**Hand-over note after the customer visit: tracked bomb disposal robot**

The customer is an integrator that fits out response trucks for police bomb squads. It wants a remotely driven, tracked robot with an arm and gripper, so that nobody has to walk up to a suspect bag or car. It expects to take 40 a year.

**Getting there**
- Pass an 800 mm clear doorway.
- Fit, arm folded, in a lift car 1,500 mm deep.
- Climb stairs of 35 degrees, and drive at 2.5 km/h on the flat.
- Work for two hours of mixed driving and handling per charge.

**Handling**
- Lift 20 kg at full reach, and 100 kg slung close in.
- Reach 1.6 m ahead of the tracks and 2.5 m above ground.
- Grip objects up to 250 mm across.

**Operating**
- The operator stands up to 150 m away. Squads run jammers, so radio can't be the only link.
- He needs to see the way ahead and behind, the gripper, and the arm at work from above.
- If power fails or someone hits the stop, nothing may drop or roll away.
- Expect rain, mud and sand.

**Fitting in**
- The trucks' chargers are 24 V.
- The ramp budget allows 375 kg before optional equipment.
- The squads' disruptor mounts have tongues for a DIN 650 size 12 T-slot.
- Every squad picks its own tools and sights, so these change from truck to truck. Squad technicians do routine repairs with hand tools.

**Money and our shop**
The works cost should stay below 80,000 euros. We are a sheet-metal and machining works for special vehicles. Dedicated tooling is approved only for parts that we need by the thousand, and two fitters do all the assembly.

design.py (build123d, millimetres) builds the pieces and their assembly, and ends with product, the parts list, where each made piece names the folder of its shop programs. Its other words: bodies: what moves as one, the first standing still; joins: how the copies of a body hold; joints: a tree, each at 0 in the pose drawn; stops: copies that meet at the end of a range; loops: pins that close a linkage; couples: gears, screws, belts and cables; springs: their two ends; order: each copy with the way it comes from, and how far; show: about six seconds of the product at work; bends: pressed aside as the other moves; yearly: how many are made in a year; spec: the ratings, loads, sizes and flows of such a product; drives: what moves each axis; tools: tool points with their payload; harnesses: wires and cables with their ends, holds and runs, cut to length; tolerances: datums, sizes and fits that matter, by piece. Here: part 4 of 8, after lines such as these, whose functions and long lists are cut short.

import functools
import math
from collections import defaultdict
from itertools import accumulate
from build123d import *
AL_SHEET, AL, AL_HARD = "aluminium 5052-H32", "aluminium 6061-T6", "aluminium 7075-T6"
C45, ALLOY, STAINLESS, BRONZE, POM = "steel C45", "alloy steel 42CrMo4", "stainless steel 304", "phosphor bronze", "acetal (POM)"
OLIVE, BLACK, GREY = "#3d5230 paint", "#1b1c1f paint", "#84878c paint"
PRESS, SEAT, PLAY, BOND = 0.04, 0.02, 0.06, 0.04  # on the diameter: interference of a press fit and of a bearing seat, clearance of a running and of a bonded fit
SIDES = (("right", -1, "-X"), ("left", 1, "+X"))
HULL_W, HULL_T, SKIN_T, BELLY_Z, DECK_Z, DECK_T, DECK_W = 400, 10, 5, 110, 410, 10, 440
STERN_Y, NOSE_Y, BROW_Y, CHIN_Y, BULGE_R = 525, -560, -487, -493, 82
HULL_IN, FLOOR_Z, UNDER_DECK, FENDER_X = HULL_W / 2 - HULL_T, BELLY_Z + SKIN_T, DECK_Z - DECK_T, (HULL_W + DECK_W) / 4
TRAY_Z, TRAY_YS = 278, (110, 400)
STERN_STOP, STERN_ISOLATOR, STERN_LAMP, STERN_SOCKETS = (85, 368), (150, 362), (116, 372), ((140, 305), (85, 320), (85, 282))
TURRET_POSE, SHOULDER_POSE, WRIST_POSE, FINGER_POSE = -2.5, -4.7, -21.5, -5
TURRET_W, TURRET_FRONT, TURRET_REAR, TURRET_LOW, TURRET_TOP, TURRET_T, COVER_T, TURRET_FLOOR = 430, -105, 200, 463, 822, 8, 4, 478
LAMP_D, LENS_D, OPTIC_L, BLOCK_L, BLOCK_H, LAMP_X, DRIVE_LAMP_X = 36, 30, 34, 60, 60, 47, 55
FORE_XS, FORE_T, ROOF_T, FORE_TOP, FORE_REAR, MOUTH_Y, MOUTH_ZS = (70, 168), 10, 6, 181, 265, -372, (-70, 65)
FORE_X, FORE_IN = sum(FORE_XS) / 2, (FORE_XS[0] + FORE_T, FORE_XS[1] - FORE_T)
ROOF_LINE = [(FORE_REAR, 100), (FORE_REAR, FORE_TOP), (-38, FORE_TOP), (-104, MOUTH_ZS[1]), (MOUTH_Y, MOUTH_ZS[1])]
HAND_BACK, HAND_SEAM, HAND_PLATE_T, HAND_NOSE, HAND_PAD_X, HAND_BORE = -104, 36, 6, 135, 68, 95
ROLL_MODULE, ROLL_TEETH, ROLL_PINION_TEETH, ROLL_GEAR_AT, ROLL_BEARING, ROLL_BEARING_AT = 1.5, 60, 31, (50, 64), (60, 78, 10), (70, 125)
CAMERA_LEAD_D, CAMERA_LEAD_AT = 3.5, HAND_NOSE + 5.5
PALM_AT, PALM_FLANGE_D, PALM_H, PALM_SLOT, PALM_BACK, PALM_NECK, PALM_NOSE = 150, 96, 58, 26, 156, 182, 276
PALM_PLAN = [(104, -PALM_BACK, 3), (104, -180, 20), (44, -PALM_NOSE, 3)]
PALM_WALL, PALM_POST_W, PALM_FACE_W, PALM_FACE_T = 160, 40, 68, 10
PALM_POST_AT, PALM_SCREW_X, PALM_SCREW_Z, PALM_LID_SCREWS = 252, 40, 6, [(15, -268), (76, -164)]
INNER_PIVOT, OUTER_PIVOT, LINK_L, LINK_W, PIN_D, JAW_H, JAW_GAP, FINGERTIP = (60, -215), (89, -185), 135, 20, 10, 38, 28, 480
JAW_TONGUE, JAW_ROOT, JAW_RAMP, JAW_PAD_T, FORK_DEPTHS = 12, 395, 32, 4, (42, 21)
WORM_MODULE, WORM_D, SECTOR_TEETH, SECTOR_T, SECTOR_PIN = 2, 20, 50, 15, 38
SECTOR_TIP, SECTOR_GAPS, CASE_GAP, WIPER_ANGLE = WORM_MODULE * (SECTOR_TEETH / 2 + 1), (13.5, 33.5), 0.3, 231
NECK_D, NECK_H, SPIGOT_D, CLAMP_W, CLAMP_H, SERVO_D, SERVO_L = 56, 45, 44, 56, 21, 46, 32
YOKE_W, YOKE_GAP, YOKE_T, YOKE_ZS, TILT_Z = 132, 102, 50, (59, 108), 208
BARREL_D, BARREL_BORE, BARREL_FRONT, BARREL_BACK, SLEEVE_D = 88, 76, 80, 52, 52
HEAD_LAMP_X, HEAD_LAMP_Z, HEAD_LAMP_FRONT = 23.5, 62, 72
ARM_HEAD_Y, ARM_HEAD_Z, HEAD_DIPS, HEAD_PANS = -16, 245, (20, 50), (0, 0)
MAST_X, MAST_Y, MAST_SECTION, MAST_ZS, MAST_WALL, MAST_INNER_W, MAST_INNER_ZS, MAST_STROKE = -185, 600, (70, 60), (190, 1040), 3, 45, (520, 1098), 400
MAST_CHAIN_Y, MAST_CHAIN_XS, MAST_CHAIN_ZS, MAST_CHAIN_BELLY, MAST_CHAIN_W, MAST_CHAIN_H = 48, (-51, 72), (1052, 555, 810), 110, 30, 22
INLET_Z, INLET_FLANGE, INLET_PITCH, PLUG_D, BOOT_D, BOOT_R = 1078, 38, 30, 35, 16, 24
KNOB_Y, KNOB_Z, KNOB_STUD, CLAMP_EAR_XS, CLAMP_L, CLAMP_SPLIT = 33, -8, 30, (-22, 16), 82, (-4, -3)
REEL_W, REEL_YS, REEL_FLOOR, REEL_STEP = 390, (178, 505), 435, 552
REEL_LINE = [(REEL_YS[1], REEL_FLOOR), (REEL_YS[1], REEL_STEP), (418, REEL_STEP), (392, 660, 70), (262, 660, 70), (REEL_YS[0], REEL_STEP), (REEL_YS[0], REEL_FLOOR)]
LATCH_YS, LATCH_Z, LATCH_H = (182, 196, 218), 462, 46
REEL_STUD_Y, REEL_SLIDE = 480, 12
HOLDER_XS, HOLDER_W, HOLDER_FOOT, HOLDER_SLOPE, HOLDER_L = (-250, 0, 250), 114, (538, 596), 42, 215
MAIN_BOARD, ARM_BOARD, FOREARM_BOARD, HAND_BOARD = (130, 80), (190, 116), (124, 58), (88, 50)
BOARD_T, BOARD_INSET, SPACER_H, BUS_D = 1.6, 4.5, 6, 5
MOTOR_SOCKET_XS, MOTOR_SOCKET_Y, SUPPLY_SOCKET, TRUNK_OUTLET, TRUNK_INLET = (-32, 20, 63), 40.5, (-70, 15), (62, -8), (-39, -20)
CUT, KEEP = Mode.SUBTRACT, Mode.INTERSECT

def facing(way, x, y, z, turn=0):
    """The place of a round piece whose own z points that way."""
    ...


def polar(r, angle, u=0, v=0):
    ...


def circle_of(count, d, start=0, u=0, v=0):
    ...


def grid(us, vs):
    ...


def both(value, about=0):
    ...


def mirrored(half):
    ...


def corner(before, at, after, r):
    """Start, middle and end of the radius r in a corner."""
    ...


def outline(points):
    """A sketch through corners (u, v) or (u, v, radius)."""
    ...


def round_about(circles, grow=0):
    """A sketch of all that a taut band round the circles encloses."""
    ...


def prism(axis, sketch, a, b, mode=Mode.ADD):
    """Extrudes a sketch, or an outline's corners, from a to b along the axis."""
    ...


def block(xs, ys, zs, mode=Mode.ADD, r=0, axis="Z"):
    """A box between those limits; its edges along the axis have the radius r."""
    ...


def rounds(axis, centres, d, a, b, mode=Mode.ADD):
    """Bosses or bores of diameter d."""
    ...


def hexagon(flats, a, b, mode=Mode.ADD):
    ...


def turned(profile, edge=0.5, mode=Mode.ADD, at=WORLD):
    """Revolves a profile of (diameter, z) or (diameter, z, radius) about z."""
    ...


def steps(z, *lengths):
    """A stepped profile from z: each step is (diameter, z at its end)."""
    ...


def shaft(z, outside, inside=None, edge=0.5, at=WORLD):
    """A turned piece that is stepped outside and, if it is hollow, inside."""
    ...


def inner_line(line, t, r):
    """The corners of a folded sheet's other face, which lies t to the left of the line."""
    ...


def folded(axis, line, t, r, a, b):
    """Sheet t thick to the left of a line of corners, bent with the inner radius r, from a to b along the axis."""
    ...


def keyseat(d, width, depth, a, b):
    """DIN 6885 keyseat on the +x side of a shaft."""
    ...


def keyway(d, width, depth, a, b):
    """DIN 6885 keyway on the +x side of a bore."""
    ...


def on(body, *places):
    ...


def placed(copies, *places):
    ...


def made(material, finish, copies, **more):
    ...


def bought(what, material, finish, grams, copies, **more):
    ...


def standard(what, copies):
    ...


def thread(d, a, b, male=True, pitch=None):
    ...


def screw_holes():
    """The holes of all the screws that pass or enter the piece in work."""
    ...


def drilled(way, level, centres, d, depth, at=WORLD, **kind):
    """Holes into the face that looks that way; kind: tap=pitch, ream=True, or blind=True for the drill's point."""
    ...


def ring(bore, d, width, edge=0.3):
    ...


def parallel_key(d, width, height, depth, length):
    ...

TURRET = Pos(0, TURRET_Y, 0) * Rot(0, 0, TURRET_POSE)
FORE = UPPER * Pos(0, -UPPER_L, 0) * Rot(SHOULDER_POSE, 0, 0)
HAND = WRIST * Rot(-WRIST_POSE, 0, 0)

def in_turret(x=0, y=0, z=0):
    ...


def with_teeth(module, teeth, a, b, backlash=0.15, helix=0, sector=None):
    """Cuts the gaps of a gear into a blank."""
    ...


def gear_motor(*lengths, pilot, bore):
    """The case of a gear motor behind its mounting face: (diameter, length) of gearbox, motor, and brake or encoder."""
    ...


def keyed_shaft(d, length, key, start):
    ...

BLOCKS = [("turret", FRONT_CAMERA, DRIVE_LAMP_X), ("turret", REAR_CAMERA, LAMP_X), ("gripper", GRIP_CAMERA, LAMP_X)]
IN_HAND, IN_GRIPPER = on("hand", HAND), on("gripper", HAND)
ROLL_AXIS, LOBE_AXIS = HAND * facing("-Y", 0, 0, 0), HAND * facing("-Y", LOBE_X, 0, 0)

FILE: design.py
@made(AL_HARD, "#84878c anodised aluminium", on("gripper", ROLL_AXIS))
def make_roll_spindle():
    with BuildPart() as part:
        outside = steps(30, (60 + SEAT, ROLL_GEAR_AT[0] - 2.15), (57, ROLL_GEAR_AT[0]), (60 + SEAT, HAND_NOSE), (66, HAND_NOSE + 1), (PALM_FLANGE_D, PALM_AT))
        turned([*outside, (22.1, PALM_AT), (22.1, PALM_AT - 6, 0), (51, PALM_AT - 6), (51, 30)])
        keyseat(60, 8, 3, 51, 69)
        drilled("+Y", PALM_FLANGE_D / 2, [(0, CAMERA_LEAD_AT)], 7, 24)
        screw_holes()
    return part.part


@bought("silicone wire seal for cable 3.5, hole 7", "silicone rubber", "black rubber", 0.4, on("gripper", HAND * Pos(0, -CAMERA_LEAD_AT, PALM_FLANGE_D / 2 - 8)))
def make_wire_seal():
    return ring(CAMERA_LEAD_D, 7.9, 8)


@bought("low parallel key DIN 6885-3 A 8x5x18", C45, "steel", 5, on("gripper", ROLL_AXIS * Pos(0, 0, 51)))
def make_roll_key():
    return parallel_key(60, 8, 5, 3, 18)


@bought("shaft circlip DIN 471 60 x 2, groove 57 x 2.15", "spring steel", "blackened steel", 13, on("gripper", ROLL_AXIS * Pos(0, 0, ROLL_GEAR_AT[0] - 2)), flexible=True)
def make_spindle_circlip():
    with BuildPart() as part:
        rounds("Z", [(0, 1.2)], 66.3, 0, 2)
        block(both(8), (-35, -25), (0, 2), r=1)
        rounds("Z", [(0, 0)], 57, 0, 2, CUT)
        block(both(3), (-40, 0), (0, 2), CUT)
        rounds("Z", grid(both(5.5), [-32.5]), 2.5, 0, 2, CUT)
    return part.part


@made(ALLOY, "blackened steel", on("gripper", ROLL_AXIS))
def make_roll_gear():
    with BuildPart() as part:
        shaft(ROLL_GEAR_AT[0], [(ROLL_MODULE * (ROLL_TEETH + 2), ROLL_GEAR_AT[1]), (67, ROLL_BEARING_AT[0])], [(60 - SEAT, ROLL_BEARING_AT[0])])
        with_teeth(ROLL_MODULE, ROLL_TEETH, *ROLL_GEAR_AT)
        keyway(60, 8, 2.2, ROLL_GEAR_AT[0], ROLL_BEARING_AT[0])
    return part.part


@made(ALLOY, "blackened steel", on("roll pinion", LOBE_AXIS * Rot(0, 0, 180)))
def make_roll_pinion():
    with BuildPart() as part:
        shaft(ROLL_GEAR_AT[0], [(ROLL_MODULE * (ROLL_PINION_TEETH + 2), ROLL_GEAR_AT[1])], [(12, ROLL_GEAR_AT[1])])
        with_teeth(ROLL_MODULE, ROLL_PINION_TEETH, *ROLL_GEAR_AT)
        keyway(12, 4, 1.8, *ROLL_GEAR_AT)
    return part.part


ROLL_MOTOR = "planetary gear motor 52 mm, 24 V 100 W, 5 A, 155:1, 28 N m, with friction slip clutch, spring brake and absolute encoder"
ROLL_FACE = LOBE_AXIS * Pos(0, 0, HAND_SEAM)


@bought(ROLL_MOTOR, "steel", "dark grey paint", 1150, on("hand", ROLL_FACE))
def make_roll_motor():
    with BuildPart() as part:
        gear_motor((52, 50), (44, 62), (36, 22), pilot=26, bore=12)
    return part.part


@bought(ROLL_MOTOR, "steel", "steel", 38, on("roll pinion", ROLL_FACE * Rot(0, 0, 180)))
def make_roll_motor_shaft():
    return keyed_shaft(12 - BOND, 28, 4, 14)


JAW_MOTOR = "planetary gear motor 40 mm, 24 V 80 W, 4 A, 74:1, 10 N m, with friction slip clutch, spring brake and encoder"
JAW_FACE = ROLL_AXIS * Pos(0, 0, PALM_AT - 6)


@bought(JAW_MOTOR, "steel", "dark grey paint", 720, on("gripper", JAW_FACE))
def make_jaw_motor():
    with BuildPart() as part:
        gear_motor((40, 45), (38, 47), (34, 20), pilot=22, bore=10)
    return part.part


@bought(JAW_MOTOR, "steel", "steel", 15, on("worm", JAW_FACE))
def make_jaw_motor_shaft():
    with BuildPart() as part:
        shaft(-15, [(10, 14)])
        for s in (-1, 1):
            block(both(6), (s * 2.5, s * 6), (6, 14), CUT)
    return part.part


SLIP_RING = "capsule slip ring 22 mm, 18 ways, 5 A"


@bought(SLIP_RING, "ABS", "black plastic", 22, on("hand", ROLL_AXIS))
def make_slip_ring():
    with BuildPart() as part:
        shaft(-42, [(22, -14), (44, -11)], [(0, -30), (14.1, -11)], 0.3)
        screw_holes()
    return part.part


@bought(SLIP_RING, "ABS", "black plastic", 6, on("gripper", ROLL_AXIS))
def make_slip_ring_rotor():
    with BuildPart() as part:
        shaft(-30, [(14, 2)], edge=0.3)
    return part.part


@bought("soft silicone sleeve 13.5 x 20.5 x 6", "silicone rubber", "grey rubber", 1.3, on("gripper", ROLL_AXIS * Pos(0, 0, -4)))
def make_slip_ring_coupling():  # keeps side loads off the capsule's bearings
    return ring(13.5, 20.5, 6, 0)


@made("PA12", "white plastic", on("gripper", ROLL_AXIS))
def make_slip_ring_driver():  # turns the slip ring with the spindle
    with BuildPart() as part:
        shaft(-4, [(23, -1), (50.8, 38)], [(20, 2), (46, 38)], 0)
        block(both(30), both(14), (6, 26), CUT, 4, "X")
    return part.part


@made(POM, "white plastic", on("hand", ROLL_AXIS))
def make_slip_ring_stool():
    with BuildPart() as part:
        shaft(-11, [(74, HAND_SEAM - 4), (92, HAND_SEAM)], [(24, -4), (68, HAND_SEAM)], 0)
        block(both(20), both(50), (-11, HAND_SEAM), KEEP)
        screw_holes()
    return part.part


# --- Gripper


@made(AL_HARD, GREY, IN_GRIPPER)
def make_palm():  # a wedge that is open only at its flanks, where the links swing; the lid closes it from below
    with BuildPart() as part:
        post, face, web = PALM_POST_W / 2, PALM_FACE_W / 2, PALM_FACE_T - PALM_NOSE
        turned([(0, PALM_BACK), (PALM_FLANGE_D, PALM_BACK), (PALM_H - 1, PALM_NECK), (0, PALM_NECK)], 0, at=facing("-Y", 0, 0, 0))
        block(both(PALM_FLANGE_D), (-PALM_NOSE, 0), (0, PALM_FLANGE_D), KEEP)
        prism("Z", mirrored(PALM_PLAN), -PALM_SLOT / 2, PALM_H / 2)
        room = [(24, -PALM_WALL - 12), (24, -PALM_WALL, 10.5), (70, -PALM_WALL, 5.2), (70, -172, 2), (120, -172), (120, -PALM_NOSE - 1), (face, -PALM_NOSE - 1), (face, web, 2), (post, web, 5.2), (post, -PALM_POST_AT, 3)]
        prism("Z", mirrored(room), *both(PALM_SLOT / 2), CUT)
        rounds("Y", [(0, 0)], PALM_FLANGE_D, -PALM_BACK, -PALM_AT)
        drilled("+Y", -PALM_AT, [(0, 0)], 24, 22, ream=True)
        drilled("+Y", -PALM_POST_AT, [(0, 0)], 18, PALM_NOSE - PALM_POST_AT, ream=True)
        drilled("-Z", PALM_SLOT / 2, mirrored([INNER_PIVOT, OUTER_PIVOT]), PIN_D, 12, ream=True)
        screw_holes()
    return part.part


@made(AL_HARD, GREY, IN_GRIPPER)
def make_palm_lid():
    with BuildPart() as part:
        prism("Z", mirrored(PALM_PLAN), -PALM_H / 2, -PALM_SLOT / 2)
        block(both(120), (-PALM_BACK - 0.3, 0), both(PALM_H), CUT)  # clears the palm's flange
        drilled("-Z", -PALM_H / 2, mirrored([INNER_PIVOT, OUTER_PIVOT]), PIN_D, (PALM_H - PALM_SLOT) / 2, ream=True)
        screw_holes()
    return part.part


WORM_LEAD, WORM_AT = math.pi * WORM_MODULE, -INNER_PIVOT[1]


@made(ALLOY, "steel", on("worm", ROLL_AXIS * Pos(0, 0, WORM_AT)))
def make_jaw_worm():
    with BuildPart() as part:
        start, tip, root = PALM_AT + 1 - WORM_AT, WORM_D / 2 + WORM_MODULE - 0.1, WORM_D / 2 - 1.25 * WORM_MODULE
        shaft(start, [(18 - PLAY, start + 17.1), (23, -26), (14, -16), (2 * tip, 16), (14, 26), (22, PALM_POST_AT - 3.1 - WORM_AT), (12 - PLAY, PALM_NOSE - WORM_AT)])
        block(both(10), both(2.55), (start, start + 8), CUT)
        half = [WORM_LEAD / 4 + 0.1 + (r - WORM_D / 2) * math.tan(math.radians(20)) for r in (root, tip + 0.3)]
        section = Plane.XZ * outline([(root, -half[0]), (tip + 0.3, -half[1]), (tip + 0.3, half[1]), (root, half[0])])
        turn = Solid.sweep(section.face(), Edge.make_helix(WORM_LEAD, WORM_LEAD, WORM_D / 2), is_frenet=True)
        for k in range(-3, 3):
            add(Pos(0, 0, k * WORM_LEAD) * turn, mode=CUT)
    return part.part


@bought("oil-bronze bush ISO 2795, 18 x 24 s7 x 18", "bronze", "bronze", 24, on("gripper", ROLL_AXIS * Pos(0, 0, PALM_AT)))
def make_worm_bush():
    return ring(18, 24 + PRESS, 18)


@bought("oil-bronze collar bush ISO 2795, 12 x 18 s7 x 20", "bronze", "dark grey steel", 23, on("gripper", ROLL_AXIS * Pos(0, 0, PALM_POST_AT - 3)))
def make_nose_bush():
    with BuildPart() as part:
        shaft(0, [(24, 3), (18 + PRESS, 20)], [(12, 20)], 0.3)
    return part.part


FINGERS = (("left", HAND), ("right", HAND * Rot(0, 180, 0)))
LINK_END, LINK_H = polar(LINK_L, FINGER_POSE - 90), PALM_SLOT - 0.4
# The links have room to close the bare jaws; the pads meet sooner
GRIP_BARE, *GRIP_RANGE = [math.degrees(math.asin((LINK_END[0] + (gap - JAW_GAP) / 2) / LINK_L)) - FINGER_POSE for gap in (0.2, 2 * JAW_PAD_T + 0.2, 300)]
LEAD_ANGLE = math.degrees(math.atan(WORM_MODULE / WORM_D))


def link_bar(fork_depth):
    """A link, forked for the jaw's tongue."""
    end = (LINK_L, 0)
    prism("Z", round_about([(0, 0, LINK_W / 2), (*end, LINK_W / 2)]), *both(LINK_H / 2))
    block((LINK_L - fork_depth, LINK_L + LINK_W), both(LINK_W), both(JAW_TONGUE / 2 + 0.2), CUT, 5.5, "Y")
    drilled("+Z", LINK_H / 2, [(0, 0), end], PIN_D, LINK_H, ream=True)


def worm_sector(phase):  # a sector of a worm wheel with a tongue for the link; the worm lies toward -x
    with BuildPart() as part:
        way, half, (first, last) = FINGER_POSE - 90 - phase, LINK_W / 2, (360 * gap / SECTOR_TEETH for gap in SECTOR_GAPS)
        rounds("Z", [(0, 0)], 2 * SECTOR_TIP, *both(SECTOR_T / 2))
        tongue = [(*polar(across, way + 90, *polar(along, way)), r) for along, across, r in ((SECTOR_PIN + 8, -half, 0), (SECTOR_PIN + 8, half, 4), (-half, half, half), (-half, -8, 6.2))]
        prism("Z", [polar(SECTOR_TIP - 8, first), *[polar(120, a) for a in (first, 170, last)], (*polar(SECTOR_TIP - 7.5, last), 3.1), *tongue], *both(SECTOR_T / 2), KEEP)
        with_teeth(WORM_MODULE, SECTOR_TEETH, *both(SECTOR_T / 2), 0.15, LEAD_ANGLE, outline([(0, 0), *[polar(120, a) for a in (90, 170, 250)]]))
        drilled("+Z", SECTOR_T / 2, [(0, 0)], PIN_D, SECTOR_T, ream=True)
        drilled("+Z", SECTOR_T / 2, [polar(SECTOR_PIN, way)], 8, SECTOR_T, ream=True)
    return part.part


SECTOR_PHASES = (0, 180 / SECTOR_TEETH)


# Bronze on the hardened worm, in a closed grease case. The flanks are run in on the worm to line contact, 390 MPa at the rated torque; they are hobbed without a throat
@made(BRONZE, "bronze", on("left sector", HAND * Pos(*INNER_PIVOT) * Rot(0, 0, SECTOR_PHASES[0])))
def make_left_worm_sector():
    return worm_sector(SECTOR_PHASES[0])


@made(BRONZE, "bronze", on("right sector", FINGERS[1][1] * Pos(*INNER_PIVOT) * Rot(0, 0, SECTOR_PHASES[1])))
def make_right_worm_sector():
    return worm_sector(SECTOR_PHASES[1])


def link_sweep(s):
    """Cuts the room that an inner link sweeps."""
    hub, r = (s * INNER_PIVOT[0], INNER_PIVOT[1]), LINK_W / 2 + CASE_GAP
    ends = [(*polar(LINK_L, s * (FINGER_POSE + angle) - 90, *hub), r) for angle in (GRIP_BARE, GRIP_RANGE[1])[::s]]
    prism("Z", round_about([(*hub, r), *ends]), *both(PALM_SLOT), CUT)


@made("PA12", "grey plastic", on("gripper", *[frame * Pos(0, 0, s * (PALM_SLOT + SECTOR_T + 2 * CASE_GAP) / 4) for (_, frame), s in zip(FINGERS, (1, -1))]))
def make_sector_pad():  # shuts the grease case over the sector
    with BuildPart() as part:
        zs = both((PALM_SLOT - SECTOR_T) / 4 - CASE_GAP / 2)
        rounds("Z", [INNER_PIVOT], 2 * SECTOR_TIP, *zs)
        prism("Z", [INNER_PIVOT, *[polar(80, angle, *INNER_PIVOT) for angle in (215, 240)]], *zs, KEEP)
        prism("Z", [INNER_PIVOT, *[polar(30, angle, *INNER_PIVOT) for angle in (185, 220)]], *zs)
        link_sweep(1)
    return part.part


SECTOR_WIPERS = [Rot(0, turn, 0) * Pos(*INNER_PIVOT) * Rot(0, 0, WIPER_ANGLE) for turn in (0, 180)]


def wiper_block():
    with BuildPart(mode=Mode.PRIVATE) as part:
        block((SECTOR_TIP - 0.5, SECTOR_TIP + 4.5), both(4), both(SECTOR_T / 2 + CASE_GAP))
    return part.part


@bought("oiled wool felt strip 8 x 5, cut to length", "felt", "grey felt", 0.2, placed(IN_GRIPPER, *SECTOR_WIPERS))
def make_sector_wiper():
    return wiper_block()


@made("PA12", "grey plastic", on("gripper", FINGERS[1][1]))
def make_worm_cover():  # with palm, lid and pads it makes the grease case; the sectors fill its two mouths in every position
    with BuildPart() as part:
        (x, y), rear, nose, low, roof = INNER_PIVOT, -PALM_WALL - CASE_GAP, CASE_GAP - PALM_POST_AT, -PALM_SLOT / 2, SECTOR_T / 2 + CASE_GAP
        post, web = PALM_POST_W / 2 + CASE_GAP, PALM_FACE_T - PALM_NOSE + CASE_GAP
        prism("Z", mirrored([(24 + CASE_GAP, rear - 12), (24 + CASE_GAP, rear, 10.5), (x + 5, rear - 0.5), (x + 5, y), (x - 15, web), (post, web, 5.2), (post, nose)]), low, -low - 0.1)
        for screw_x in both(PALM_SCREW_X):  # the heads of the flange's screws
            block(both(5.5, screw_x), (rear - 3, 0), both(PALM_SLOT), CUT)
        rounds("Z", mirrored([INNER_PIVOT]), 2 * (SECTOR_TIP + CASE_GAP), low, roof, CUT)
        prism("Z", mirrored([(31, rear - 12), (24, nose)]), low, roof, CUT)
        for ys in ((rear - 12, y + 25), both(17, y), (y - 25, nose)):  # the worm's collars and thread
            block(both(12.5), ys, both(PALM_SLOT), CUT)
        for s, place in zip((1, -1), SECTOR_WIPERS):
            block((s * (x + 2.5), s * (x + 5)), (y, rear - 1), (low, roof))
            link_sweep(s)
            add(place * wiper_block(), mode=CUT)
    return part.part


INNER_LINKS = [(f"{name} sector", frame * Pos(*INNER_PIVOT) * Rot(0, 0, FINGER_POSE - 90)) for name, frame in FINGERS]


@made(AL_HARD, "#84878c anodised aluminium", INNER_LINKS)
def make_inner_link():
    with BuildPart() as part:
        link_bar(FORK_DEPTHS[0])
        block((-LINK_W, SECTOR_PIN + 15), both(LINK_W), both(SECTOR_T / 2 + 0.05), CUT, 5.5, "Y")
        drilled("+Z", LINK_H / 2, [(SECTOR_PIN, 0)], 8, LINK_H, ream=True)
    return part.part

@standard("ISO2338 8x24", placed(INNER_LINKS, Pos(SECTOR_PIN, 0, -12)))
def make_sector_pin():
    with BuildPart() as part:
        shaft(0, [(8, 24)])
    return part.part


@made(AL_HARD, "#84878c anodised aluminium", [(f"{name} link", frame * Pos(*OUTER_PIVOT) * Rot(0, 0, FINGER_POSE - 90)) for name, frame in FINGERS])
def make_outer_link():
    with BuildPart() as part:
        link_bar(FORK_DEPTHS[1])
    return part.part


JAW_PIVOTS = [(x + LINK_END[0], y + LINK_END[1]) for x, y in (INNER_PIVOT, OUTER_PIVOT)]
JAW_WINDOW = (49 - FINGERTIP, 77 - FINGERTIP)


@made(AL_HARD, "#84878c anodised aluminium", [(f"{name} jaw", frame) for name, frame in FINGERS])
def make_jaw():
    with BuildPart() as part:
        face, (inner, outer) = JAW_GAP / 2, JAW_PIVOTS
        heel = [(inner[0] + 10, inner[1] - 12, 20), (outer[0] + 16, outer[1], 10), (outer[0], outer[1] + 16, 10), (inner[0] - 13, inner[1] + 3, 11)]
        finger = [(face, -FINGERTIP), (face + 11, -FINGERTIP, 2), (face + 18, 39 - FINGERTIP, 9), (face + 28, 45 - FINGERTIP, 2), (face + 30, -JAW_ROOT, 20)]
        prism("Z", [*finger, *heel, (face, 8 - JAW_ROOT, 4)], *both(JAW_H / 2))
        for s in (-1, 1):  # it thins to a tongue that lies in the links' forks
            prism("X", [(-JAW_ROOT, s * JAW_H / 2), (JAW_RAMP - JAW_ROOT, s * JAW_TONGUE / 2, 8), (0, s * JAW_TONGUE / 2), (0, s * JAW_H), (-JAW_ROOT, s * JAW_H)], 0, 120, CUT)
        block((0, 60), JAW_WINDOW, both(11), CUT, 5, "X")  # tools latch in this window
        drilled("-X", face, grid((33 - FINGERTIP, 17 - FINGERTIP), [0]), 6, 6, blind=True)  # and on these holes
        drilled("+Z", JAW_TONGUE / 2, JAW_PIVOTS, PIN_D, JAW_TONGUE, ream=True)
    return part.part


@made("rubber NBR", "black rubber", [(f"{name} jaw", frame) for name, frame in FINGERS])
def make_jaw_pad():  # cut from ribbed sheet; the ribs lie across the pull of a load that is held level
    with BuildPart() as part:
        face = JAW_GAP / 2
        block((face - JAW_PAD_T, face), (1 - FINGERTIP, -1 - JAW_ROOT), both(JAW_H / 2 - 1), r=3, axis="X")
        for z in range(-15, 16, 6):
            block((0, face - JAW_PAD_T + 1.5), (-FINGERTIP, -JAW_ROOT), both(1, z), CUT)
        block((0, face), (JAW_WINDOW[0] - 1, JAW_WINDOW[1] + 1), both(12), CUT, 6, "X")
        rounds("X", grid((33 - FINGERTIP, 17 - FINGERTIP), [0]), 7, 0, face, CUT)
    return part.part


def finger_pin(length, seat):  # pressed in with retaining compound
    with BuildPart() as part:
        turned([(0, -length), *steps(-length, (PIN_D - PLAY, -seat)), *steps(1 - seat, (PIN_D + PRESS, 0), (17, 4)), (0, 4)], 0.8)
    return part.part


@made("stainless steel 303", "stainless steel", on("gripper", *[HAND * Pos(x, y, -PALM_H / 2) * Rot(180, 0, 0) for x, y in mirrored([INNER_PIVOT, OUTER_PIVOT])]))
def make_palm_pin():
    return finger_pin(PALM_H - 5, 15)


@made("stainless steel 303", "stainless steel", [(f"{name} {link}", HAND * Pos(s * x, y, LINK_H / 2)) for name, s in (("left", 1), ("right", -1)) for link, (x, y) in zip(("sector", "link"), JAW_PIVOTS)])
def make_jaw_pin():
    return finger_pin(LINK_H, 5.5)


# --- Pan-tilt heads

MAST = Pos(MAST_X, MAST_Y, 0)
HEADS = [("arm", "forearm", FORE * Pos(FORE_X, ARM_HEAD_Y, ARM_HEAD_Z)), ("mast", "mast", MAST * Pos(0, 0, MAST_INNER_ZS[1] + 10 + CLAMP_H))]
NECKS = [(body, frame) for _, body, frame in HEADS]
YOKES = [(f"{name} yoke", frame * Rot(0, 0, pan)) for (name, _, frame), pan in zip(HEADS, HEAD_PANS)]
BARRELS = [(f"{name} camera", frame * Pos(0, 0, TILT_Z) * Rot(dip, 0, 0)) for (name, _, _), (_, frame), dip in zip(HEADS, YOKES, HEAD_DIPS)]


@made(AL, BLACK, NECKS[:1])
def make_head_clamp():
    with BuildPart() as part:
        block(both(CLAMP_W / 2), both(CLAMP_W / 2), (-CLAMP_H, 0), r=3)
        rounds("Z", [(0, 0)], SPIGOT_D, -CLAMP_H, 0, CUT)
        screw_holes()
    return part.part


def clamp_half(half):
    with BuildPart() as part:
        prism("Z", [*half, *[(x, -y, r) for x, y, r in reversed(half)]], -CLAMP_H, 0)
        rounds("Z", [(0, 0)], SPIGOT_D - 0.1, -CLAMP_H, 0, CUT)
        screw_holes()
    return part.part


@made(AL, BLACK, NECKS[1:])
def make_mast_clamp():
    return clamp_half([(CLAMP_SPLIT[1], CLAMP_L / 2, 0), (CLAMP_EAR_XS[1], CLAMP_L / 2, 3), (CLAMP_W / 2, CLAMP_W / 2 - 2, 3)])


@made(AL, BLACK, NECKS[1:])
def make_clamp_cap():  # the two knobs draw it against the head's spigot
    return clamp_half([(CLAMP_SPLIT[0], CLAMP_L / 2, 0), (CLAMP_EAR_XS[0], CLAMP_L / 2, 1.5), (CLAMP_EAR_XS[0], 22, 7), (-CLAMP_W / 2, 14, 7)])


def star_knob():
    with BuildPart() as part:
        shaft(-6.5, [(6, 3.5), (14, 22), (30, 32)], edge=0.6)
        rounds("Z", circle_of(5, 36), 12, 20, 32, CUT)
    return part.part


@bought("star knob 30 with stud M6 x 10", "PA6", "black plastic", 14, placed(NECKS[:1], facing("+X", CLAMP_W / 2, 0, -CLAMP_H / 2)), threads=[thread(6, -6.5, 3.5)])
def make_black_knob():
    return star_knob()


KNOB_SEATS = placed(NECKS[1:], *[facing("-X", CLAMP_EAR_XS[0], y, KNOB_Z) for y in both(KNOB_Y)]) + on("hull", *[facing("-Y", x, LATCH_YS[0], LATCH_Z) for x in both(FENDER_X)])


@bought("clamping knob 22 with stud M6 x 30, red cap", "PA6", "#a8222c plastic", 14, KNOB_SEATS, threads=[thread(6, -KNOB_STUD, 0)])
def make_red_knob():
    with BuildPart() as part:
        shaft(-KNOB_STUD, [(6, 0), (12, 26), (23, 36)], edge=1)
        rounds("Z", circle_of(6, 27), 7, 20, 36, CUT)
    return part.part


@made(AL, BLACK, NECKS)
def make_neck():  # the star knob's tip bears in the spigot's groove, so that a slackened head can't jump out
    with BuildPart() as part:
        shaft(-CLAMP_H + 1, [(SPIGOT_D - 0.1, -CLAMP_H / 2 - 3.5), (SPIGOT_D - 1, 3.5 - CLAMP_H / 2), (SPIGOT_D - 0.1, 0), (NECK_D, NECK_H)], [(38, NECK_H - SERVO_L), (SERVO_D + 0.1, NECK_H)])
        screw_holes()
    return part.part


PAN_SEAT, TILT_SEAT = Pos(0, 0, NECK_H), facing("-X", 2 - YOKE_GAP / 2, 0, 0)
SERVO = "hollow-shaft servo gear motor 46 mm, 24 V 6 W, self-locking, 3 N m, with absolute ring encoder, CAN driver and push-pull socket"


@bought(SERVO, "steel and aluminium", "dark grey paint", 130, placed(NECKS, PAN_SEAT) + placed(BARRELS, TILT_SEAT))
def make_head_servo():
    with BuildPart() as part:
        shaft(-SERVO_L, [(SERVO_D, 0)], [(15.1, -12), (30.1, 0)])
        screw_holes()
    return part.part


@bought(SERVO, "steel", "steel", 55, placed(YOKES, PAN_SEAT) + placed(YOKES, Pos(0, 0, TILT_Z) * TILT_SEAT))
def make_head_servo_output():
    with BuildPart() as part:
        shaft(-SERVO_L, [(15, -12), (30, 2)], [(12, 2)], 0.3)
        screw_holes()
    return part.part


@made(AL, BLACK, YOKES)
def make_yoke_foot():
    with BuildPart() as part:
        block(both(YOKE_W / 2), both(YOKE_T / 2), (YOKE_ZS[0] - 3, YOKE_ZS[0]))
        rounds("Z", [(0, 0)], 66, NECK_H + 2, YOKE_ZS[0])
        drilled("+Z", YOKE_ZS[0], [(0, 0)], 12, 12)
        screw_holes()
    return part.part


YOKE_SIDE = mirrored([(YOKE_T / 2, YOKE_ZS[0]), (YOKE_T / 2, TILT_Z + YOKE_T / 2, YOKE_T / 2 - 0.5)])


@made(AL, BLACK, YOKES)
def make_yoke():
    with BuildPart() as part:
        prism("X", YOKE_SIDE, *both(YOKE_W / 2))
        block(both(YOKE_GAP / 2), both(YOKE_T), (YOKE_ZS[1], 300), CUT, 10.5, "Y")
        block(both(44), both(20), (YOKE_ZS[0], YOKE_ZS[1] - 6), CUT, 9)
        for _, s, way in SIDES:
            block((s * (YOKE_GAP / 2 + 5), s * YOKE_W / 2), both(16), (70, TILT_Z + 16), CUT, 15, "X")
        drilled("+X", YOKE_GAP / 2 + 5, [(0, 86)], 20, 14)
        drilled("+X", YOKE_GAP / 2 + 5, [(0, TILT_Z)], 18, 5, ream=True)
        screw_holes()
    return part.part


@made(AL_SHEET, BLACK, placed(YOKES, Pos(YOKE_W / 2, 0, 0), Rot(0, 0, 180) * Pos(YOKE_W / 2, 0, 0)))
def make_yoke_cover():
    with BuildPart() as part:
        prism("X", YOKE_SIDE, 0, 2)
        screw_holes()
    return part.part


@made("stainless steel 303", "stainless steel", placed(YOKES, facing("+X", YOKE_GAP / 2, 0, TILT_Z)))
def make_trunnion():
    with BuildPart() as part:
        turned([(13, -16), *steps(-16, (18 - PLAY, 0)), *steps(1, (18 + PRESS, 5), (23, 6.5)), (13, 6.5)], 0.4)
    return part.part


BARREL_AXIS = facing("-Y", 0, 0, 0)


@made(AL, BLACK, placed(BARRELS, BARREL_AXIS))
def make_barrel():
    with BuildPart() as part:
        turned([(BARREL_D, -BARREL_BACK), (BARREL_D, 30), (BARREL_D - 3, 31.5), (BARREL_D - 3, 66, 8), (44, BARREL_FRONT), (38.1, BARREL_FRONT), (38.1, 62), (BARREL_BORE, 62), (BARREL_BORE, -BARREL_BACK)])
        rounds("X", [(0, 0)], SLEEVE_D, *both(BARREL_D), CUT)
        for s in (-1, 1):
            drilled("+Y", BARREL_D / 2, [(0, 20)], 7, 8, Rot(0, 0, s * HEAD_LAMP_LEAN))
        screw_holes()
    return part.part


HEAD_LAMP_LEAN = math.degrees(math.atan2(HEAD_LAMP_X, HEAD_LAMP_Z))


@made(AL, BLACK, placed(BARRELS, facing("+Y", 0, BARREL_BACK, 0)))
def make_barrel_cap():
    with BuildPart() as part:
        turned([(BARREL_BORE - 0.1, -12), (BARREL_BORE - 0.1, 0), (BARREL_D, 0), (BARREL_D, 10, 6), (44, 20, 30), (0, 20), (0, 8), (64, 8), (64, -12)])
        screw_holes()
    return part.part


@made(AL, BLACK, placed(BARRELS, TILT_SEAT))
def make_servo_sleeve():
    with BuildPart() as part:
        shaft(-22, [(SLEEVE_D - 0.1, 0)], [(SERVO_D + 0.1, 0)])
        screw_holes()
    return part.part


@made(AL, BLACK, placed(BARRELS, facing("+X", YOKE_GAP / 2, 0, 0)))
def make_trunnion_sleeve():
    with BuildPart() as part:
        shaft(-24, [(SLEEVE_D - 0.1, -0.3)], [(44, -15.3), (20, -0.3)])
    return part.part


@bought("wrapped bush 18 x 20 x 15, PTFE lined", "bronze", "bronze", 7, placed(BARRELS, facing("+X", YOKE_GAP / 2 - 15.3, 0, 0)))
def make_trunnion_bush():
    return ring(18, 20, 15)


@made(AL, BLACK, placed(BARRELS, BARREL_AXIS))
def make_lamp_saddle():
    with BuildPart() as part:
        prism("Z", mirrored([(27, 30), (36, 52)]), 0, 30)
        rounds("Z", [(0, 0)], BARREL_D, 0, 30, CUT)
        rounds("Z", grid(both(HEAD_LAMP_X), [HEAD_LAMP_Z]), LAMP_D + 4, 0, 30, CUT)
        for s in (-1, 1):
            drilled("-Y", BARREL_D / 2 - 1, [(0, 20)], 7, 9, Rot(0, 0, s * HEAD_LAMP_LEAN))
        screw_holes()
    return part.part


@made(AL, BLACK, placed(BARRELS, *[BARREL_AXIS * Pos(s * HEAD_LAMP_X, HEAD_LAMP_Z) * Rot(0, 0, -s * HEAD_LAMP_LEAN) for s in (-1, 1)]))
def make_lamp_tube():
    with BuildPart() as part:
        shaft(0, [(LAMP_D + 4, HEAD_LAMP_FRONT)], [(0, 12), (LAMP_D - 4, HEAD_LAMP_FRONT - OPTIC_L - 2), (LAMP_D + 0.1, HEAD_LAMP_FRONT)])
        drilled("-Y", -LAMP_D / 2 - 2, [(0, 20)], 7, 6)
        screw_holes()
    return part.part


ZOOM_CAMERA = "colour zoom camera 38 mm, 24 V 4 W, sealed front, CAN, balanced video output on 2.5 V, two lamp outputs"


@bought(ZOOM_CAMERA, "aluminium", "aluminium", 90, placed(BARRELS, BARREL_AXIS * Pos(0, 0, BARREL_FRONT)))
def make_zoom_camera():
    with BuildPart() as part:
        shaft(-42, [(44, -18), (38, 0.5)], [(0, -4), (33, 0.5)])
    return part.part


@bought(ZOOM_CAMERA, "glass", "#15161c glass", 4, placed(BARRELS, BARREL_AXIS * Pos(0, 0, BARREL_FRONT - 4)))
def make_zoom_window():
    with BuildPart() as part:
        shaft(0, [(33, 2)], edge=0)
    return part.part


CAMERAS = [(body, frame * facing("-Y", 0, 2 - BLOCK_L, 0)) for body, frame, _ in BLOCKS]
LAMPS = [(body, frame * facing("-Y", x, 2 - BLOCK_L, 0)) for body, frame, lamp_x in BLOCKS for x in both(lamp_x)] + placed(BARRELS, *[facing("-Y", x, 2 - HEAD_LAMP_FRONT, HEAD_LAMP_Z) for x in both(HEAD_LAMP_X)])
CAMERA, LAMP = "colour camera 30 mm, 24 V 2 W, sealed front and rim, CAN, balanced video output on 2.5 V, two lamp outputs", "sealed LED reflector lamp MR11, 24 V 3 W, with rim seal"


@bought(CAMERA, "aluminium", "black paint", 45, CAMERAS)
def make_camera():
    with BuildPart() as part:
        shaft(-OPTIC_L, [(LENS_D, 0)], [(0, -3), (24, 0)])
    return part.part


@bought(CAMERA, "glass", "#2a1c20 glass", 2, CAMERAS)
def make_camera_lens():
    with BuildPart() as part:
        turned([(0, -3), (24, -3), (24, -2), (12, -0.6), (0, -0.3)], 0)
    return part.part


@bought(LAMP, "aluminium", "chrome", 40, LAMPS)
def make_lamp():
    with BuildPart() as part:
        turned([(0, -OPTIC_L), (LAMP_D, -OPTIC_L), (LAMP_D, 0), (33, 0), (33, -2), (31, -2), (24, -10), (10, -15), (7, -15), (7, -8, 3), (0, -8)], 0)
        screw_holes()
    return part.part


@bought(LAMP, "glass", "clear", 3, LAMPS)
def make_lamp_glass():
    with BuildPart() as part:
        shaft(-2, [(33, -0.5)], edge=0)
    return part.part


def set_screw(length):
    with BuildPart() as part:
        turned([(0, 0), (2.5, 0), (4, 0.75), (4, length), (0, length)], 0)
        hexagon(2, length - 2, length, CUT)
    return part.part


@bought("set screw ISO 4026 M4 x 5", STAINLESS, "stainless steel", 0.3, [], threads=[thread(4, 0.75, 5)])
def make_set_screw():
    return set_screw(5)


@bought("set screw ISO 4026 M4 x 20", STAINLESS, "stainless steel", 1.4, [], threads=[thread(4, 0.75, 20)])
def make_long_set_screw():
    return set_screw(20)


@made(AL, BLACK, on("forearm", FORE * Pos(FORE_X, ARM_HEAD_Y, FORE_TOP)))
def make_head_mount():
    with BuildPart() as part:
        top = ARM_HEAD_Z - CLAMP_H - FORE_TOP
        prism("X", [(-10, 0), (255, 0), (255, 5), (175, 5), (175, 28), (110, 28), (110, top - 4), (28, top - 4), (28, top), (-32, top), (-32, 15), (-10, 15)], *both(CLAMP_W / 2))
        rounds("Z", [(0, 0)], 38, 20, top, CUT)
        drilled("+Z", 20, [(0, 4)], 20, 20)
        block(both(22), (45, 165), (0, 23), CUT, 9)
        screw_holes()
    return part.part


# --- Mast

IN_MAST, ON_MAST = on("hull", MAST), on("mast", MAST)
MAST_XS, MAST_YS = both(MAST_SECTION[0] / 2), both(MAST_SECTION[1] / 2)
MAST_ROOM = [both(side / 2 - MAST_WALL) for side in MAST_SECTION]
LIFT_PINS, LIFT_LEAD_Z, MAST_PLAY = (210, 1056), 310, 0.3
INLET_X = MAST_CHAIN_XS[0] + MAST_CHAIN_H / 2


@made(AL, BLACK, IN_MAST)
def make_mast_tube():
    with BuildPart() as part:
        block(MAST_XS, MAST_YS, MAST_ZS)
        block(*MAST_ROOM, MAST_ZS, CUT)
        drilled("+Y", MAST_YS[1], [(0, LIFT_PINS[0])], 8, MAST_SECTION[1], ream=True)
        drilled("+X", MAST_XS[1], [(0, LIFT_LEAD_Z)], 9, MAST_WALL)
        screw_holes()
    return part.part


@made(AL, BLACK, ON_MAST)
def make_mast_inner_tube():
    with BuildPart() as part:
        block(both(MAST_INNER_W / 2), both(MAST_INNER_W / 2), MAST_INNER_ZS)
        block(both(MAST_INNER_W / 2 - MAST_WALL), both(MAST_INNER_W / 2 - MAST_WALL), MAST_INNER_ZS, CUT)
        drilled("+Y", MAST_INNER_W / 2, [(0, LIFT_PINS[1])], 8, MAST_INNER_W, ream=True)
        drilled("-X", -MAST_INNER_W / 2, [(0, INLET_Z)], 17, MAST_WALL)
        screw_holes()
    return part.part


def mast_liner(zs, outer_play, inner_play):
    """The side that is screwed on is milled to each batch of tube."""
    block(*[(a + play, b - play) for (a, b), play in zip(MAST_ROOM, (outer_play, MAST_PLAY))], zs, r=3)
    block(both(MAST_INNER_W / 2 + inner_play), both(MAST_INNER_W / 2 + inner_play), (zs[0], zs[1] + 10), CUT)
    rounds("Z", grid(both(MAST_INNER_W / 2 - 2), both(MAST_INNER_W / 2 - 2)), 9, zs[0], zs[1] + 10, CUT)
    screw_holes()


@made(POM, "black plastic", on("hull", MAST * Pos(0, 0, MAST_ZS[1])))
def make_mast_guide():
    with BuildPart() as part:
        block(MAST_XS, MAST_YS, (0, 6), r=2)
        mast_liner((-24, 0), 0, MAST_PLAY)
    return part.part


@made(POM, "black plastic", on("mast", MAST * Pos(0, 0, MAST_INNER_ZS[0])))
def make_mast_slider():
    with BuildPart() as part:
        mast_liner((0, 30), MAST_PLAY, 0)
    return part.part


@made(AL, BLACK, on("mast", MAST * Pos(0, 0, MAST_INNER_ZS[1])))
def make_mast_top():
    with BuildPart() as part:
        block(both(CLAMP_W / 2), both(CLAMP_W / 2), (0, 10), r=3)
        rounds("Z", [(0, 0)], 36, 0, 10, CUT)
        screw_holes()
    return part.part


@made(AL, BLACK, IN_MAST)
def make_mast_bracket():
    with BuildPart() as part:
        block((-15, 35), (STERN_Y - MAST_Y, MAST_YS[0]), (275, 395))
        screw_holes()
    return part.part


@made(AL_SHEET, "aluminium", on("hull", Pos(MAST_X, STERN_Y - SKIN_T, 0)))
def make_mast_backing():  # spreads the mast's pull over the stern
    with BuildPart() as part:
        block((-4, 35), (-8, 0), (282, 396), r=4, axis="Y")
        screw_holes()
    return part.part


@made(AL_SHEET, BLACK, on("hull", MAST * Pos(0, 0, 420)))
def make_mast_collar():
    with BuildPart() as part:
        block((-62, 50), (-68, 45), (0, 8), r=5)
        block(both(MAST_XS[1] + 0.2), (MAST_YS[0], MAST_YS[1] + 0.4), (0, 8), CUT)
    return part.part


@made(AL_SHEET, BLACK, on("hull", MAST * Pos(0, 0, MAST_CHAIN_ZS[2])))
def make_chain_bracket():
    with BuildPart() as part:
        x = MAST_CHAIN_XS[1]
        prism("Z", [(0, MAST_YS[1]), (x + 13, MAST_YS[1], 16), (x + 13, 64, 4), (24, 64, 4)], 0, 8)
        drilled("+Z", 8, [(x, MAST_CHAIN_Y)], 9, 8)
        screw_holes()
    return part.part


@made(AL, BLACK, on("mast", MAST * Pos(0, 0, INLET_Z)))
def make_chain_lifter():  # carries the socket, and behind it the chain's moving end
    with BuildPart() as part:
        block((INLET_X, -MAST_INNER_W / 2), (-INLET_FLANGE / 2, MAST_CHAIN_Y + MAST_CHAIN_W / 2 - 2), both(INLET_FLANGE / 2), r=3, axis="X")
        rounds("X", [(0, 0)], 21, INLET_X, 0, CUT)
        screw_holes()
    return part.part


@bought("rubber grommet sleeve 5 x 9 x 8, with one flange", "rubber EPDM", "black rubber", 0.6,
        on("hull", MAST * facing("+X", MAST_XS[1], 0, LIFT_LEAD_Z), MAST * Pos(MAST_CHAIN_XS[1], MAST_CHAIN_Y, MAST_CHAIN_ZS[2] + 8)))
def make_grommet():
    with BuildPart() as part:
        shaft(-8, [(9, 0), (13, 1.5)], [(BUS_D, 1.5)], 0)
    return part.part


MAST_CHAIN = "closed energy chain 16 x 22, R75, with a swivelling and a side-flanged end bracket"


def energy_chain(axis, line, level, width, height):
    """A plastic energy chain along a line of corners with their inner radii."""
    half = inner_line(line, height / 2, 0)
    edge = [(2 * p[0] - q[0], 2 * p[1] - q[1], *p[2:]) for p, q in zip(line, half)]
    folded(axis, edge, height, 0, *both(width / 2, level))
    room = [(p[0] + (p[0] - q[0]) * (1 - 6 / height), p[1] + (p[1] - q[1]) * (1 - 6 / height), *[r + 3 for r in p[2:]]) for p, q in zip(line, half)]
    with BuildPart(mode=Mode.PRIVATE) as hollow:
        folded(axis, room, height - 6, 0, *both(width / 2 - 4, level))
    add(hollow.part, mode=CUT)
    at = [Vector(*p[:2]) for p in line]
    turns = [(at[0],), *[corner(*at[k - 1:k + 2], line[k][2] + height / 2) for k in range(1, len(at) - 1)], (at[-1],)]
    middle = Wire([*[Edge.make_line(a[-1], b[0]) for a, b in zip(turns, turns[1:])], *[Edge.make_three_point_arc(*turn) for turn in turns[1:-1]]])
    links = round(middle.length / 20)
    with BuildSketch() as gaps:
        with Locations(*[Pos(middle @ (k / links)) * Rot(0, 0, math.degrees(math.atan2((middle % (k / links)).Y, (middle % (k / links)).X))) * Pos(0, v) for k in range(1, links) for v in both(height / 2)]):
            Rectangle(2, 4)
    prism(axis, gaps.sketch, *both(width / 2, level), CUT)


def chain_way(line, height):
    """Start, middle and end of each bend of a chain's middle line."""
    return [p for k in range(1, len(line) - 1) for p in corner(*[Vector(*q[:2]) for q in line[k - 1:k + 2]], line[k][2] + height / 2)]


def chain_end(x, top, foot=MAST_CHAIN_H / 2):
    block((x - foot, x + MAST_CHAIN_H / 2), both(MAST_CHAIN_W / 2, MAST_CHAIN_Y), (top - 6, top))
    block(both(MAST_CHAIN_H / 2 - 3, x), both(MAST_CHAIN_W / 2 - 4, MAST_CHAIN_Y), (top - 6, top), CUT)
    screw_holes()


def mast_chain_line():
    """The long leg hangs plumb; the short one bellies out beside the mast."""
    (a, b), (top, low, fixed) = MAST_CHAIN_XS, MAST_CHAIN_ZS
    return [(a, top - 6), (a, low, 68), (MAST_CHAIN_BELLY, low, 68), (MAST_CHAIN_BELLY, low + 125, 250), (b, fixed - 20, 60), (b, fixed - 6)]


@bought(MAST_CHAIN, "PA6", "black plastic", 260, IN_MAST)
def make_mast_cable_chain():
    with BuildPart() as part:
        energy_chain("Y", mast_chain_line(), MAST_CHAIN_Y, MAST_CHAIN_W, MAST_CHAIN_H)
        chain_end(MAST_CHAIN_XS[1], MAST_CHAIN_ZS[2], 36)
    return part.part


@bought(MAST_CHAIN, "PA6", "black plastic", 7, ON_MAST)
def make_mast_chain_end():
    with BuildPart() as part:
        block((INLET_X - 3, INLET_X), both(MAST_CHAIN_W / 2, MAST_CHAIN_Y), (MAST_CHAIN_ZS[0], INLET_Z))
        chain_end(MAST_CHAIN_XS[0], MAST_CHAIN_ZS[0])
    return part.part


LIFT = "tubular linear actuator 36 mm, 24 V 20 W, stroke 400, 300 N, self-locking, CAN"


@bought(LIFT, "aluminium", "aluminium", 1150, IN_MAST)
def make_mast_actuator():
    with BuildPart() as part:
        shaft(LIFT_PINS[0] - 12, [(36, 900)], [(0, 440), (20.1, 900)], 1)
        rounds("Y", [(0, LIFT_PINS[0])], 8, *both(20), CUT)
    return part.part


@bought(LIFT, "stainless steel", "stainless steel", 420, ON_MAST)
def make_mast_actuator_rod():
    with BuildPart() as part:
        shaft(440, [(20, LIFT_PINS[1] + 9)], edge=1)
        rounds("Y", [(0, LIFT_PINS[1])], 8, *both(20), CUT)
    return part.part


@standard("ISO2338 8x60", on("hull", MAST * facing("+Y", 0, MAST_YS[0], LIFT_PINS[0])))
def make_foot_pin():
    with BuildPart() as part:
        shaft(0, [(8, 60)])
    return part.part


@standard("ISO2338 8x45", on("mast", MAST * facing("+Y", 0, -MAST_INNER_W / 2, LIFT_PINS[1])))
def make_rod_pin():
    with BuildPart() as part:
        shaft(0, [(8, 45)])
    return part.part


# --- Fibre reel and tool magazine


@made(AL, BLACK, on("hull", *[Pos(x, 0, DECK_Z) for x in both(FENDER_X)]))
def make_reel_rail():
    with BuildPart() as part:
        block(both(10), (REEL_YS[0], STERN_Y - 5), (0, 20))
        screw_holes()
    return part.part


@made(AL_SHEET, BLACK, on("hull", Pos(0, 0, REEL_FLOOR)))
def make_reel_base():
    with BuildPart() as part:
        block(both(DECK_W / 2), (REEL_YS[0] - 3, STERN_Y - 2), (-5, 0), r=4)
        block(both(130), (257, 427), (-5, 0), CUT, 12)  # under the reel
        for x in both(FENDER_X):  # a notch for the latch and a keyhole for the stud
            block(both(11, x), (0, LATCH_YS[1] + 0.5), (-5, 0), CUT)
            prism("Z", round_about([(x, REEL_STUD_Y - REEL_SLIDE, 4.3), (x, REEL_STUD_Y + 1, 4.3)]), -5, 0, CUT)
            rounds("Z", [(x, REEL_STUD_Y - REEL_SLIDE)], 12.6, -5, 0, CUT)
        screw_holes()
    return part.part


@made(AL_SHEET, BLACK, on("hull"))
def make_reel_hood():
    with BuildPart() as part:
        folded("X", REEL_LINE, 2, 3, *both(REEL_W / 2))
        block((-70, -10), (REEL_YS[1] - 2, REEL_YS[1]), (455, 495), CUT, 8, "Y")  # the fibre and the reel's cable pass here
        screw_holes()
    return part.part


@made(AL_SHEET, BLACK, on("hull", Pos(-REEL_W / 2, 0, 0), Pos(REEL_W / 2 - 8, 0, 0)))
def make_reel_side():
    with BuildPart() as part:
        prism("X", inner_line(REEL_LINE, 2, 3), 0, 8)
        screw_holes()
    return part.part


@bought("fibre-optic reel, 200 m, with 24 V 20 W winder, rotary joint and media converter", "aluminium and plastics", "grey plastic", 4200, on("hull", Pos(0, 312, REEL_FLOOR)))
def make_fibre_reel():
    with BuildPart() as part:
        block(both(150), (-80, 150), (0, 6), r=6)
        for x in both(144):
            prism("X", mirrored([(50, 6), (22, 135, 15)]), *both(6, x))
        shaft(-138, [(30, -130), (180, -126), (120, 126), (180, 130), (30, 138)], at=facing("+X", 0, 0, 110))
        block((-100, 20), (100, 150), (6, 70), r=4)
        screw_holes()
    return part.part


@made(AL, BLACK, on("hull", *[Pos(x, 0, REEL_FLOOR) for x in both(FENDER_X)]))
def make_reel_latch():  # stands on the rail; its knob draws the reel's lug forward, and the base under the studs' heads
    with BuildPart() as part:
        block(both(10), LATCH_YS[:2], (-5, LATCH_H), r=2)
        screw_holes()
    return part.part


@made(AL, BLACK, on("hull", *[Pos(x, 0, REEL_FLOOR) for x in both(FENDER_X)]))
def make_reel_lug():
    with BuildPart() as part:
        block(both(10), LATCH_YS[1:], (0, LATCH_H), r=2)
        screw_holes()
    return part.part


@bought("low-head shoulder screw M6, shoulder 8 x 5.4", STAINLESS, "stainless steel", 7, on("hull", *[Pos(x, REEL_STUD_Y, REEL_FLOOR - 5) for x in both(FENDER_X)]), threads=[thread(6, -10, 0)])
def make_reel_stud():
    with BuildPart() as part:
        shaft(-10, [(6, 0), (8, 5.4), (12, 8.5)])
        hexagon(4, 6, 8.5, CUT)
    return part.part


@made(AL_SHEET, BLACK, on("hull", Pos(0, 0, REEL_STEP)))
def make_tool_shelf():
    with BuildPart() as part:
        block(both(HOLDER_XS[2] + HOLDER_W / 2), (424, 512), (0, 6), r=4)
        screw_holes()
    return part.part


HOLDER_SEATS = [Pos(x, *HOLDER_FOOT) * Rot(-HOLDER_SLOPE, 0, 0) for x in HOLDER_XS]


@made(AL_SHEET, BLACK, on("hull", *HOLDER_SEATS))
def make_tool_fork():
    with BuildPart() as part:
        prism("Z", mirrored([(HOLDER_W / 2, 0, 4), (HOLDER_W / 2, -HOLDER_L, 4), (26, -HOLDER_L, 4), (14, 30 - HOLDER_L, 10), (14, -60, 13)]), 0, 6)
        screw_holes()
    return part.part


@made(AL_SHEET, BLACK, on("hull", *[Pos(x + dx - 3, 0, 0) for x in HOLDER_XS for dx in both(23)]))
def make_tool_cheek():
    with BuildPart() as part:
        slope = lambda y: (y, HOLDER_FOOT[1] + (HOLDER_FOOT[0] - y) * math.tan(math.radians(HOLDER_SLOPE)))
        prism("X", [(426, REEL_STEP + 6), (510, REEL_STEP + 6), slope(525), slope(426)], 0, 6)
        prism("X", [(444, 584, 7), (500, 584, 7), (500, 608, 7), (444, 658, 7)], 0, 6, CUT)
    return part.part


@made(AL, BLACK, on("hull", *[seat * Pos(x, y, 0) for seat in HOLDER_SEATS for x, y in grid(both(42), (-24, -150))]))
def make_tool_boss():
    with BuildPart() as part:
        shaft(-26, [(27, 0)], edge=1)
        screw_holes()
    return part.part


# --- Boards, drivers, switches and sockets

TRAY = Pos(0, 0, TRAY_Z + 4)
BOARD_SEATS = [("Main board-1", MAIN_BOARD, "hull", TRAY * Pos(-85, 185, 0), "Electronics tray"), ("Arm board-1", ARM_BOARD, "turret", TURRET * Pos(146, 88, TURRET_FLOOR) * Rot(0, 0, 90), "Turret floor"),
               ("Forearm board-1", FOREARM_BOARD, "forearm", FORE * facing("+X", FORE_IN[0], 116, 86), "Forearm side"), ("Hand board-1", HAND_BOARD, "hand", HAND * facing("-Y", 7, -HAND_BACK, 0), "Hand lid")]


def board_holes(size):
    return grid([*both(size[0] / 2 - BOARD_INSET), *[0] * (size == ARM_BOARD)], both(size[1] / 2 - BOARD_INSET))


def board_lift(name):
    return SPACER_H * (2.5 if name == "Arm board-1" else 1)


def bare_board(size, sockets=()):
    """sockets: the place and the number of columns of each Molex Mega-Fit socket, whose pegs go through the board."""
    with BuildPart() as part:
        block(both(size[0] / 2), both(size[1] / 2), (0, BOARD_T))
        rounds("Z", board_holes(size), 3.2, 0, BOARD_T, CUT)
        for (x, y), columns in sockets:
            rounds("Z", grid(both(2.3 + 2.85 * columns, x), [y - 2.3]), 3, 0, BOARD_T, CUT)
    return part.part


BOARDS = [(body, seat * Pos(0, 0, board_lift(name))) for name, _, body, seat, _ in BOARD_SEATS]


@made("FR4", "green", BOARDS[:1])
def make_main_board():
    return bare_board(MAIN_BOARD)


@made("FR4", "green", BOARDS[1:2])
def make_arm_board():
    return bare_board(ARM_BOARD, [*[(at, 2) for at in (*grid(MOTOR_SOCKET_XS, [MOTOR_SOCKET_Y]), SUPPLY_SOCKET)], (TRUNK_OUTLET, 3)])


@made("FR4", "green", BOARDS[2:3])
def make_forearm_board():
    return bare_board(FOREARM_BOARD, [(TRUNK_INLET, 3)])


@made("FR4", "green", BOARDS[3:])
def make_hand_board():
    return bare_board(HAND_BOARD)


def spacers_under(*seats):
    return [(body, seat * Pos(x, y, 0)) for _, size, body, seat, _ in seats for x, y in board_holes(size)]


@bought("nylon spacer 3.2 x 6 x 6", "PA6", "white plastic", 0.14, spacers_under(BOARD_SEATS[0], *BOARD_SEATS[2:]))
def make_spacer():
    return ring(3.2, 6, SPACER_H, 0)


@bought("nylon spacer 3.2 x 6 x 15", "PA6", "white plastic", 0.35, spacers_under(BOARD_SEATS[1]))
def make_long_spacer():
    return ring(3.2, 6, 2.5 * SPACER_H, 0)


@bought("four-quadrant DC motor controller 24 V 60 A, 120 A peak, CAN, with short-proof brake output and encoder input", "aluminium", "blue anodised aluminium", 600, on("hull", *[TRAY * Pos(x, 320, 0) for x in both(95)]))
def make_traction_driver():
    with BuildPart() as part:
        block(both(55), both(45), (0, 4), r=4)
        block(both(43), both(45), (4, 38), r=4)
        for x in range(-30, 31, 10):
            block(both(2.5, x), both(22), (30, 38), CUT)
        screw_holes()
    return part.part


@bought("power distribution box 24 V: main fuse 125 A, contactor 200 A, branch fuses 70, 70, 40, 7.5 and 7.5 A, charge fuse 15 A", "PA6", "black plastic", 800, on("hull", TRAY * Pos(85, 175, 0)))
def make_power_box():
    with BuildPart() as part:
        block(both(62), both(40), (0, 4), r=4)
        block(both(50), both(40), (4, 50), r=4)
        screw_holes()
    return part.part


def panel_switch(d):
    with BuildPart() as part:
        shaft(-48, [(d, -SKIN_T - 8), (29, -SKIN_T)], [(0, -22), (22, -SKIN_T)], 1)
    return part.part


STOP_SEAT, ISOLATOR_SEAT = (facing("+Y", x, STERN_Y, z) for x, z in (STERN_STOP, STERN_ISOLATOR))


@bought("emergency stop head 22 mm, mushroom 40, twist release, IP67", "PA6", "red plastic", 28, on("hull", STOP_SEAT), threads=[thread(22, -20, -SKIN_T, pitch=1)])
def make_stop_button():
    with BuildPart() as part:
        turned([(0, -20), *steps(-20, (22, 0), (30, 8), (22, 16)), (40, 16), (40, 26, 5), (0, 29)], 0)
    return part.part


@bought("contact block for a 22 mm head, 2 NC, 24 V 6 A", "PA6", "black plastic", 30, on("hull", STOP_SEAT), threads=[thread(22, -20, -SKIN_T, False, 1)])
def make_stop_contacts():
    return panel_switch(30)


@bought("isolator handle 22 mm, IP67", "PA6", "grey plastic", 22, on("hull", ISOLATOR_SEAT), threads=[thread(22, -20, -SKIN_T, pitch=1)])
def make_isolator_handle():
    with BuildPart() as part:
        shaft(-20, [(22, 0), (38, 8)], edge=1)
        block(both(5), both(18), (8, 24), r=4)
    return part.part


@bought("battery isolator switch 24 V 150 A", "PA6", "black plastic", 130, on("hull", ISOLATOR_SEAT), threads=[thread(22, -20, -SKIN_T, False, 1)])
def make_isolator():
    return panel_switch(44)

PANEL_SLOPE = math.degrees(math.atan2(ROOF_LINE[2][1] - ROOF_LINE[3][1], ROOF_LINE[2][0] - ROOF_LINE[3][0]))
PANEL = FORE * Pos(FORE_X, *ROOF_LINE[3]) * Rot(PANEL_SLOPE, 0, 0)
SOCKET_SEATS = on("hull", *[facing("+Y", x, STERN_Y, z) for x, z in STERN_SOCKETS[1:]]) + in_turret(-92, 15, TURRET_TOP)


def capped_socket(cap):
    with BuildPart() as part:
        shaft(-10, [(16, 0), (cap - 4, 8), (cap, 19), (8, 22)])
        hexagon(22, 0, 3)
    return part.part


@bought("circular panel socket M16, 4 poles 5 A, IP67, with screw cap", "brass", "nickel", 32, SOCKET_SEATS, threads=[thread(16, -10, 0, pitch=1.5)])
def make_socket():
    return capped_socket(22)


@bought("panel connector M12 power, L-coded, 16 A, for 2.5 mm2, IP67, with screw cap", "brass", "nickel", 30, on("hull", facing("+Y", STERN_SOCKETS[0][0], STERN_Y, STERN_SOCKETS[0][1])),
        threads=[thread(16, -10, 0, pitch=1.5)])
def make_charge_inlet():  # IEC 61076-2-111; the charger's plug fits no other socket
    return capped_socket(19)
